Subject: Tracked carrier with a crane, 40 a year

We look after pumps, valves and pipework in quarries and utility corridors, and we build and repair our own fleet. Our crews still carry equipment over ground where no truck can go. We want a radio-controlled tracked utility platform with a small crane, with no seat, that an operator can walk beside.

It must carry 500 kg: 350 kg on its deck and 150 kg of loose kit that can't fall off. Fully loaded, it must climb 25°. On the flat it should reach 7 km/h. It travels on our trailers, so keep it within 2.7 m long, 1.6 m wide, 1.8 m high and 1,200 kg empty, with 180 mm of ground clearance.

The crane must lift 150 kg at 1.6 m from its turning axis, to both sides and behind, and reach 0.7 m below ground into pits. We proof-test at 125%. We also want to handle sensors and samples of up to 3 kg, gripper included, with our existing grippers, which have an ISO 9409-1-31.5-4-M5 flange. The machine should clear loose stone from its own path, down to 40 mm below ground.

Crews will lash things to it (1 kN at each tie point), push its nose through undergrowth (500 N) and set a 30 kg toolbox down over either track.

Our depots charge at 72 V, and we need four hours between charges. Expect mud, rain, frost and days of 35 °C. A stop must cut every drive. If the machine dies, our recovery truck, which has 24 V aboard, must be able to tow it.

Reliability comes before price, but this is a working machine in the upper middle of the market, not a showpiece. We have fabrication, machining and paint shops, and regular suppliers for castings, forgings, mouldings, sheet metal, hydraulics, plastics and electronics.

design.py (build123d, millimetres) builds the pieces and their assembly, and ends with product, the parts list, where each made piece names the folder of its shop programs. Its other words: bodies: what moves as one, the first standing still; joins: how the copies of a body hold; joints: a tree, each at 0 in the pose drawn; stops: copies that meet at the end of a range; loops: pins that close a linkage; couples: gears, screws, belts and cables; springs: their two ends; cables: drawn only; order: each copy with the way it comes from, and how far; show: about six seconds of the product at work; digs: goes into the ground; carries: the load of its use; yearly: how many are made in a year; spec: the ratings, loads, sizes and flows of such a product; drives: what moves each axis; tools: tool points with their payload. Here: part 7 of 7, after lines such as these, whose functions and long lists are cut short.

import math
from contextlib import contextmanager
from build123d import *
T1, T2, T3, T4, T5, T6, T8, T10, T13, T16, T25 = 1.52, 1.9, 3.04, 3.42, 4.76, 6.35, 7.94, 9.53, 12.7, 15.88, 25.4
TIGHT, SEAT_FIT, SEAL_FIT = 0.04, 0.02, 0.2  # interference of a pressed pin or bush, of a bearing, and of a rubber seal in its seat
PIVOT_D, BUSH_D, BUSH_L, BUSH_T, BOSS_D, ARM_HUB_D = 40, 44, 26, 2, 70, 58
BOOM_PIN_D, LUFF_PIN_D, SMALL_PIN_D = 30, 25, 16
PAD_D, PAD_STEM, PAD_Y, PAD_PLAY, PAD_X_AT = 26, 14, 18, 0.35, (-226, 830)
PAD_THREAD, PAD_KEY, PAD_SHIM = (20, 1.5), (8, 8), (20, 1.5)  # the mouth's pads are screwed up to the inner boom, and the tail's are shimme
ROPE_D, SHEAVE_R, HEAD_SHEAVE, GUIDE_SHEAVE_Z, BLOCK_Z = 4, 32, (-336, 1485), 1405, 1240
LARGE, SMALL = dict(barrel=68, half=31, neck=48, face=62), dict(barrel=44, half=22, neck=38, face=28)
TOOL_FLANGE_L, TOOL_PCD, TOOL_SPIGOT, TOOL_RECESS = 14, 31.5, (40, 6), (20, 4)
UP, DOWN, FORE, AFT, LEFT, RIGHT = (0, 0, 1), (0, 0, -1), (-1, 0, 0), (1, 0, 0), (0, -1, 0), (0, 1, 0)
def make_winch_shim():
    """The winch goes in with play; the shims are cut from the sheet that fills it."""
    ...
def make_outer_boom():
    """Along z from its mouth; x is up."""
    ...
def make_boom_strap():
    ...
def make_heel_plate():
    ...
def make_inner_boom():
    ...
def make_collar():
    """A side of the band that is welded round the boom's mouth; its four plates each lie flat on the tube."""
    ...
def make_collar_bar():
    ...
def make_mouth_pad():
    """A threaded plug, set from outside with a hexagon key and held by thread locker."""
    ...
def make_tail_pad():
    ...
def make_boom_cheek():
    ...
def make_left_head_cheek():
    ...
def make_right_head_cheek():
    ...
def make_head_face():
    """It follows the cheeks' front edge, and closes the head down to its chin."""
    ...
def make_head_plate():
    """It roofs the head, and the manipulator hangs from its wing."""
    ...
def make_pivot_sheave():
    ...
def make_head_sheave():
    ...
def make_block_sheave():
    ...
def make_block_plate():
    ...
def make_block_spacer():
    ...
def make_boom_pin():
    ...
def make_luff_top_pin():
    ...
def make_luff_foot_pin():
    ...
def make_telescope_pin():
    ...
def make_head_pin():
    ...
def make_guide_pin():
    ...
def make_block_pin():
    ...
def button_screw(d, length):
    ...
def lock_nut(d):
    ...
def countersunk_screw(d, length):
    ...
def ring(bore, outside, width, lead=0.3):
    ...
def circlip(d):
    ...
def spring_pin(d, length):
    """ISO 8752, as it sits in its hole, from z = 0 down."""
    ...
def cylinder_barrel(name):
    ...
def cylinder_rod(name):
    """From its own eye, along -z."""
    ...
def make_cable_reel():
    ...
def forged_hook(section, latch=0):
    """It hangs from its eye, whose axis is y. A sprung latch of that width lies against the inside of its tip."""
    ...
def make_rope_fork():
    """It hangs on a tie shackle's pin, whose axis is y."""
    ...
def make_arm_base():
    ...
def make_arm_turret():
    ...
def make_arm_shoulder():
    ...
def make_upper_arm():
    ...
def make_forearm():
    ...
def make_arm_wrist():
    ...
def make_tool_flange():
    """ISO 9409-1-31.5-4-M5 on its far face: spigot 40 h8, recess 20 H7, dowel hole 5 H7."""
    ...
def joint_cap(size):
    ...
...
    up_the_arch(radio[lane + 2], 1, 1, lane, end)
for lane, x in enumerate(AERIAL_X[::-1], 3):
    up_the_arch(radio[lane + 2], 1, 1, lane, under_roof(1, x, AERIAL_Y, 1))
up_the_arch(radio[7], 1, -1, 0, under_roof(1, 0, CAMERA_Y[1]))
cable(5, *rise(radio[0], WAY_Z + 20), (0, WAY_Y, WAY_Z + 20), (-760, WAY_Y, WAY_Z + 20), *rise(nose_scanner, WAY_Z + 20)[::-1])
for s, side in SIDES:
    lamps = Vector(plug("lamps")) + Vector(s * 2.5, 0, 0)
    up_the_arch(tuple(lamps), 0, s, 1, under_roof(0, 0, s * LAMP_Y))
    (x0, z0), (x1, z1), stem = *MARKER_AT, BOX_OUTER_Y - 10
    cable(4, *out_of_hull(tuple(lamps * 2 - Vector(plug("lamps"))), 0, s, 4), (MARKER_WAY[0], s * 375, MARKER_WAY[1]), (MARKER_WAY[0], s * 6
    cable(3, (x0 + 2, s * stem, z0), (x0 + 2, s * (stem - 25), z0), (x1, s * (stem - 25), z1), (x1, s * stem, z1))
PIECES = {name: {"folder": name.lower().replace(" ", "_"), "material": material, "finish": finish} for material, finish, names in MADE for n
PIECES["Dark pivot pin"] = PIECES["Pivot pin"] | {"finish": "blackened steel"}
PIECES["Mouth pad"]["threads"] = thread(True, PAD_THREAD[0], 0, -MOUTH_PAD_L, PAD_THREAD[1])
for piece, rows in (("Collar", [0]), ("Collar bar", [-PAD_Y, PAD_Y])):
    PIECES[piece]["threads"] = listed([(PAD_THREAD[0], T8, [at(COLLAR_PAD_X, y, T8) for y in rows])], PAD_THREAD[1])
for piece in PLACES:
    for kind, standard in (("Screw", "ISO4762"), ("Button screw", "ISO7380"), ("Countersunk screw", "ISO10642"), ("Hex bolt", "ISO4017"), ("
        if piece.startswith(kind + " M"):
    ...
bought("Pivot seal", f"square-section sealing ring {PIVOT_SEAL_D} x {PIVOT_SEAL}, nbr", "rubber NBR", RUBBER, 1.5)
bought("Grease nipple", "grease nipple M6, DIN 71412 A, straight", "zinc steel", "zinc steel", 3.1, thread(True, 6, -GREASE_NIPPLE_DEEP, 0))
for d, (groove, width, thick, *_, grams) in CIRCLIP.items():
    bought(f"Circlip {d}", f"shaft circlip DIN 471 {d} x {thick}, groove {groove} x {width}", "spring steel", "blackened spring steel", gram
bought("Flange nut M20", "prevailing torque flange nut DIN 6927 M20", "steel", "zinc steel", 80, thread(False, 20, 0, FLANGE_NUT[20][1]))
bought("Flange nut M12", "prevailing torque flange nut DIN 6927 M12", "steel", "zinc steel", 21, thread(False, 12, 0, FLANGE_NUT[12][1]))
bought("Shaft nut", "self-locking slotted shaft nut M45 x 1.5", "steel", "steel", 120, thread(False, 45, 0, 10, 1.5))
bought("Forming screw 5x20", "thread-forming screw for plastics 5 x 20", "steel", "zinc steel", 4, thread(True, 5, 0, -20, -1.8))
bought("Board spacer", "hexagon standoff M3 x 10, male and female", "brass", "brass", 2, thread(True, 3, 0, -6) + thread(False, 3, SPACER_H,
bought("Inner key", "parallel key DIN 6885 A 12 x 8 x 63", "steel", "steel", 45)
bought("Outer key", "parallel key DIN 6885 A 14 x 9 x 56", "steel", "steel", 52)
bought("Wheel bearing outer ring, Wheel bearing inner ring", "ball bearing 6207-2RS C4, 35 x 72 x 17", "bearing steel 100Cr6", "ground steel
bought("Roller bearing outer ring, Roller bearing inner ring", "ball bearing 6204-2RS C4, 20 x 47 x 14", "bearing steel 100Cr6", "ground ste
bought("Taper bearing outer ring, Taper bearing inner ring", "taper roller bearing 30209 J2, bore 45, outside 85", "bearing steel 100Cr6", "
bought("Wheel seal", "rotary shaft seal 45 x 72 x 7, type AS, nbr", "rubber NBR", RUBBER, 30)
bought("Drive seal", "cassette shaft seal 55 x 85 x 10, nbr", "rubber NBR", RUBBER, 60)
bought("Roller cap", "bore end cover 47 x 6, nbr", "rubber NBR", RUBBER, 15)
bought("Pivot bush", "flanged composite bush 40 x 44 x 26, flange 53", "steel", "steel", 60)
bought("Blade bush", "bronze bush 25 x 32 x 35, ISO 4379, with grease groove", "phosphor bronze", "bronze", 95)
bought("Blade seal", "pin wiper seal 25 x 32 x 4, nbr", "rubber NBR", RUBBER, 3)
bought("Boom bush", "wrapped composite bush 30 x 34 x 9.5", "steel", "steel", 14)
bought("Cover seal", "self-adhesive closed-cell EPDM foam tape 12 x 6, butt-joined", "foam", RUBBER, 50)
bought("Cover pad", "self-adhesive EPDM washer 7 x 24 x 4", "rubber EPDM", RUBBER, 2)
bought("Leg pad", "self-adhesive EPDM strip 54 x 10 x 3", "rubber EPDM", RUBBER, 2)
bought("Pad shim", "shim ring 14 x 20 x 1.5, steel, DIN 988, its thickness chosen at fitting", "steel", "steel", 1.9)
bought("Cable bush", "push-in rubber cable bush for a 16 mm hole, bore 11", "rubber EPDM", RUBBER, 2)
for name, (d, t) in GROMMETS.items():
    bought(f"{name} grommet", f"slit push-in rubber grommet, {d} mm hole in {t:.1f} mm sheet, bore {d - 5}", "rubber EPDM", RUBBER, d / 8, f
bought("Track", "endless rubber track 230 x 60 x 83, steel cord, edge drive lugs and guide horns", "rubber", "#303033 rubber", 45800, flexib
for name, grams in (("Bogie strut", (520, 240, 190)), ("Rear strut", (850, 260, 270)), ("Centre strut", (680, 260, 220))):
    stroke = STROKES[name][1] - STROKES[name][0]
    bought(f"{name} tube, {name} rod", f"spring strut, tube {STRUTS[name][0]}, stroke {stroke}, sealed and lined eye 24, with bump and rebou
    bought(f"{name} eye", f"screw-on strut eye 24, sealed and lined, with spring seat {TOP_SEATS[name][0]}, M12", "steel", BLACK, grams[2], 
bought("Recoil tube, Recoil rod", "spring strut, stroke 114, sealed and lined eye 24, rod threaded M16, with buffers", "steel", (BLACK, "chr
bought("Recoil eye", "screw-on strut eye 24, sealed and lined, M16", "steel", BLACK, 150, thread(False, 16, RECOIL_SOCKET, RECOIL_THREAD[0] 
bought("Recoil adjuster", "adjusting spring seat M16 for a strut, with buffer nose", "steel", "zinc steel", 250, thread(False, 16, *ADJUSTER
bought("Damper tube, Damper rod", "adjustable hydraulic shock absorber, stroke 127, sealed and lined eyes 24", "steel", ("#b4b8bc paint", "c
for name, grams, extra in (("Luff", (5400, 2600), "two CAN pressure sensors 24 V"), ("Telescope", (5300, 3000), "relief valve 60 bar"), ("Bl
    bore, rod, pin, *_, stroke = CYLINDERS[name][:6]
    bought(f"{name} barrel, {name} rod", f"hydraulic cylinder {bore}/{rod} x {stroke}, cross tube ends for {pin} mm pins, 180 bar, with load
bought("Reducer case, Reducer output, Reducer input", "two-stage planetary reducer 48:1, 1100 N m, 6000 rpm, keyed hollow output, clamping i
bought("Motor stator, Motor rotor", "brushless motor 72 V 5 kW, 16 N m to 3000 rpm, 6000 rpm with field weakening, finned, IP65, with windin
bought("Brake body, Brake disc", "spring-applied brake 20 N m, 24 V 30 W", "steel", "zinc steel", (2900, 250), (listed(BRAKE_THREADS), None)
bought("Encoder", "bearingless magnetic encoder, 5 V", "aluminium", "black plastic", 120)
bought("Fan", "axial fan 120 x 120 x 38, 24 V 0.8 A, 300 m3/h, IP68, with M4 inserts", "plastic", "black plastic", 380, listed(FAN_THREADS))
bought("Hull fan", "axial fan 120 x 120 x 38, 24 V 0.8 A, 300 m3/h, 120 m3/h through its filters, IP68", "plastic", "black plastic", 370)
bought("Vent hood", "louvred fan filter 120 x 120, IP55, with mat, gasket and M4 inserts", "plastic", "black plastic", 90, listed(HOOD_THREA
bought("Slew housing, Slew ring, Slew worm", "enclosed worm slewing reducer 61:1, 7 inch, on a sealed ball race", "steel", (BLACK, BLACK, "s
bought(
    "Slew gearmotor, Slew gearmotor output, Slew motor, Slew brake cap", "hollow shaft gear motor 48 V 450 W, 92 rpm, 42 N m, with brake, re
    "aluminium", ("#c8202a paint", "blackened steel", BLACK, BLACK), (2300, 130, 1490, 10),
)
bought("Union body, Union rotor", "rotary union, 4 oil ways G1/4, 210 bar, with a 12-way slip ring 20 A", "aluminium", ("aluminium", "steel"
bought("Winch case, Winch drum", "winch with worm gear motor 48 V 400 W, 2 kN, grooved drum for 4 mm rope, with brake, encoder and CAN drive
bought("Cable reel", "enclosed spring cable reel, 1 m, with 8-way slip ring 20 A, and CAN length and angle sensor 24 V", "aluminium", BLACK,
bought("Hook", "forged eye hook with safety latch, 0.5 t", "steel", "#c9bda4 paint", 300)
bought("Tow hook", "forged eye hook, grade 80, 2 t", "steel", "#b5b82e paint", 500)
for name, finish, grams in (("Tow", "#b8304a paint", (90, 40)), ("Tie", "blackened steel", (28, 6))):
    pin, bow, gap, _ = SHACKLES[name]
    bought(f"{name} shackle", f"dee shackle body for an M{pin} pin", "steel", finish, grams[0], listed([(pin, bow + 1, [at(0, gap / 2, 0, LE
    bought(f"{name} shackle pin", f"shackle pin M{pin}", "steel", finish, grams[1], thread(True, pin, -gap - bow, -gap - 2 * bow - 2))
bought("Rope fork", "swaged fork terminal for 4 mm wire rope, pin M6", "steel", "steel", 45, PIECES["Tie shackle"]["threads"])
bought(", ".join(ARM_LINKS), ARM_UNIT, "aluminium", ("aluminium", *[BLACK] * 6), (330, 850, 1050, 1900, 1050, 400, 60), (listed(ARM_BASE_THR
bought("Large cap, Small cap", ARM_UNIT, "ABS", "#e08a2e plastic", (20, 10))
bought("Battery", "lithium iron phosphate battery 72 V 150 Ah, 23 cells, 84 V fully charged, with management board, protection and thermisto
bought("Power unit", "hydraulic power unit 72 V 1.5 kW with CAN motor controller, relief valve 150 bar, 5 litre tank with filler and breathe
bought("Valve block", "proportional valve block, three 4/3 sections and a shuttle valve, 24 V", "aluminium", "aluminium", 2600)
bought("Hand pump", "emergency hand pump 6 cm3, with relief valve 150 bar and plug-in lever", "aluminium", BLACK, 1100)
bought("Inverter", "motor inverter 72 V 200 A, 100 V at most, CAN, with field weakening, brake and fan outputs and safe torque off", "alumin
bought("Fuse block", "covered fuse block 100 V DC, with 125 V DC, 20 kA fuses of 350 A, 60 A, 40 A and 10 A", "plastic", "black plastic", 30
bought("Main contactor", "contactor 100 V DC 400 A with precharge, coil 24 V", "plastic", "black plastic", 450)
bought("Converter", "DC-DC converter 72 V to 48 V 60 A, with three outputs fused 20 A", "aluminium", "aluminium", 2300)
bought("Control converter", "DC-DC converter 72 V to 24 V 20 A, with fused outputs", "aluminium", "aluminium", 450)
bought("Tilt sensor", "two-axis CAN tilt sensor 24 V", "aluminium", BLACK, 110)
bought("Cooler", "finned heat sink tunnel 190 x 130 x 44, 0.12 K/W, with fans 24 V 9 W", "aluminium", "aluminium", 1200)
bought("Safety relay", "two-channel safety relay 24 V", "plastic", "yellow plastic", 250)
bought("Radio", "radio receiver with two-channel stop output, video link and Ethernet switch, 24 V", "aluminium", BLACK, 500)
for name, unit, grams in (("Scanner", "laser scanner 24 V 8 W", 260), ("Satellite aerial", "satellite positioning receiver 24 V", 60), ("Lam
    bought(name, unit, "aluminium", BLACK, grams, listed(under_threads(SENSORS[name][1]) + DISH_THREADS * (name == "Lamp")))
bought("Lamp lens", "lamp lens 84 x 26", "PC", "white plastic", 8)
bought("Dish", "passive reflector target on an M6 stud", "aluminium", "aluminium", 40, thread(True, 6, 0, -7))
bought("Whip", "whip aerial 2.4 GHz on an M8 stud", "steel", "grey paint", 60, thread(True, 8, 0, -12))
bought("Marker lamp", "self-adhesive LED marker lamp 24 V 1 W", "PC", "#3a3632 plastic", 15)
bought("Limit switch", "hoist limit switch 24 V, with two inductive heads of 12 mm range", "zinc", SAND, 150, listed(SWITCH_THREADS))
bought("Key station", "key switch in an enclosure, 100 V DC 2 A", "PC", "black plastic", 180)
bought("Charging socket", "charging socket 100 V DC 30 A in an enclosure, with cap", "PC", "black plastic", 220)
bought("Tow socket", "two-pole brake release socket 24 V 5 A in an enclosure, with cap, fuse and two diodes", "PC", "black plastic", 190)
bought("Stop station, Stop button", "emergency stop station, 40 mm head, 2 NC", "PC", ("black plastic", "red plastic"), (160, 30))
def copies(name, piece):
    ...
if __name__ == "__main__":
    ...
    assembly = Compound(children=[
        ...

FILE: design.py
        *copies("Winch shim", make_winch_shim()),  # Winch shim
        *copies("Button screw M6x20", button_screw(6, 20)),  # Button screw M6x20
        *copies("Luff barrel", cylinder_barrel("Luff")),  # Luff barrel
        *copies("Luff rod", cylinder_rod("Luff")),  # Luff rod
        *copies("Luff foot pin", make_luff_foot_pin()),  # Luff foot pin
        *copies("Outer boom", make_outer_boom()),  # Outer boom
        *copies("Boom cheek", make_boom_cheek()),  # Boom cheek
        *copies("Boom bush", ring(BOOM_PIN_D, BOOM_PIN_D + 2 * BUSH_T + TIGHT, T10)),  # Boom bush
        *copies("Inner boom", make_inner_boom()),  # Inner boom
        *copies("Left head cheek", make_left_head_cheek()),  # Left head cheek
        *copies("Right head cheek", make_right_head_cheek()),  # Right head cheek
        *copies("Head face", make_head_face()),  # Head face
        *copies("Head plate", make_head_plate()),  # Head plate
        *copies("Collar", make_collar()),  # Collar
        *copies("Collar bar", make_collar_bar()),  # Collar bar
        *copies("Boom strap", make_boom_strap()),  # Boom strap
        *copies("Heel plate", make_heel_plate()),  # Heel plate
        *copies("Mouth pad", make_mouth_pad()),  # Mouth pad
        *copies("Tail pad", make_tail_pad()),  # Tail pad
        *copies("Pad shim", ring(PAD_STEM + 0.15, *PAD_SHIM, 0.1)),  # Pad shim
        *copies("Telescope barrel", cylinder_barrel("Telescope")),  # Telescope barrel
        *copies("Telescope rod", cylinder_rod("Telescope")),  # Telescope rod
        *copies("Head pin", make_head_pin()),  # Head pin
        *copies("Guide pin", make_guide_pin()),  # Guide pin
        *copies("Circlip 16", circlip(16)),  # Circlip 16
        *copies("Head sheave", make_head_sheave()),  # Head sheave
        *copies("Spring pin 6x28", spring_pin(6, 28)),  # Spring pin 6x28
        *copies("Spring pin 6x80", spring_pin(6, 80)),  # Spring pin 6x80
        *copies("Spring pin 6x100", spring_pin(6, 100)),  # Spring pin 6x100
        *copies("Cable reel", make_cable_reel()),  # Cable reel
        *copies("Rope fork", make_rope_fork()),  # Rope fork
        *copies("Limit switch", make_limit_switch()),  # Limit switch
        *copies("Telescope pin", make_telescope_pin()),  # Telescope pin
        *copies("Pivot sheave", make_pivot_sheave()),  # Pivot sheave

        *copies("Boom pin", make_boom_pin()),  # Boom pin
        *copies("Circlip 30", circlip(30)),  # Circlip 30
        *copies("Luff top pin", make_luff_top_pin()),  # Luff top pin
        *copies("Arm base", make_arm_base()),  # Arm base
        *copies("Arm turret", make_arm_turret()),  # Arm turret
        *copies("Arm shoulder", make_arm_shoulder()),  # Arm shoulder
        *copies("Button screw M4x12", button_screw(4, 12)),  # Button screw M4x12
        *copies("Upper arm", make_upper_arm()),  # Upper arm
        *copies("Forearm", make_forearm()),  # Forearm
        *copies("Arm wrist", make_arm_wrist()),  # Arm wrist
        *copies("Tool flange", make_tool_flange()),  # Tool flange
        *copies("Large cap", joint_cap(LARGE)),  # Large cap
        *copies("Small cap", joint_cap(SMALL)),  # Small cap
        *copies("Countersunk screw M5x16", countersunk_screw(5, 16)),  # Countersunk screw M5x16
        *copies("Block plate", make_block_plate()),  # Block plate
        *copies("Block spacer", make_block_spacer()),  # Block spacer
        *copies("Hook", forged_hook(13, latch=8)),  # Hook
        *copies("Block sheave", make_block_sheave()),  # Block sheave
        *copies("Block pin", make_block_pin()),  # Block pin
        *copies("Button screw M8x40", button_screw(8, 40)),  # Button screw M8x40
        *copies("Lock nut M8", lock_nut(8)),  # Lock nut M8
    ])

product = {
    "name": "Tracked utility platform with crane",
    "yearly": 40,
    "pieces": PIECES,
    "bodies": BODIES,
    "joins": JOINS,
    "joints": JOINTS,
    "stops": STOPS,
    "loops": LOOPS,
    "couples": COUPLES,
    "springs": SPRINGS,
    "drives": DRIVES,
    "tools": [{"on": hook, "at": [HEAD_SHEAVE[0], 0, BLOCK_Z - 178], "payload_kg": 150}, {"on": arm_links[-1], "at": point(ARM_FRAMES[-1], 0, 0, TOOL_FLANGE_L), "payload_kg": 3}],
    "cables": CABLES,
    "order": ORDER,
    "digs": BODIES["blade"],
    "carries": [{"on": [floor], "newtons": 1500}, {"on": [deck], "newtons": 3400}],
    "spec": {
        "grams": 900000,
        "volts": 72,
        "loads": [{"on": hook, "newtons": 1850, "way": DOWN}],  # proof load, 125% of the rating
    },
    "show": [
        {"move": {"left sprocket": 120, "right sprocket": 120, "drum": -120}, "seconds": 1},
        {"move": {"blade": -6, "telescope": 250, "drum": 560}, "seconds": 0.7},
        {"move": {"arm 1": -70}, "seconds": 0.6},
        {"move": {"luff": 45}, "seconds": 0.9},
        {"move": {"slew": 100, "telescope": 550, "drum": 1200}, "seconds": 1.4},
        {"move": {"drum": 2400, "arm 2": -30, "arm 3": -30, "arm 4": 60, "arm 5": 70, "arm 6": 120}, "seconds": 1.4},
    ],
}
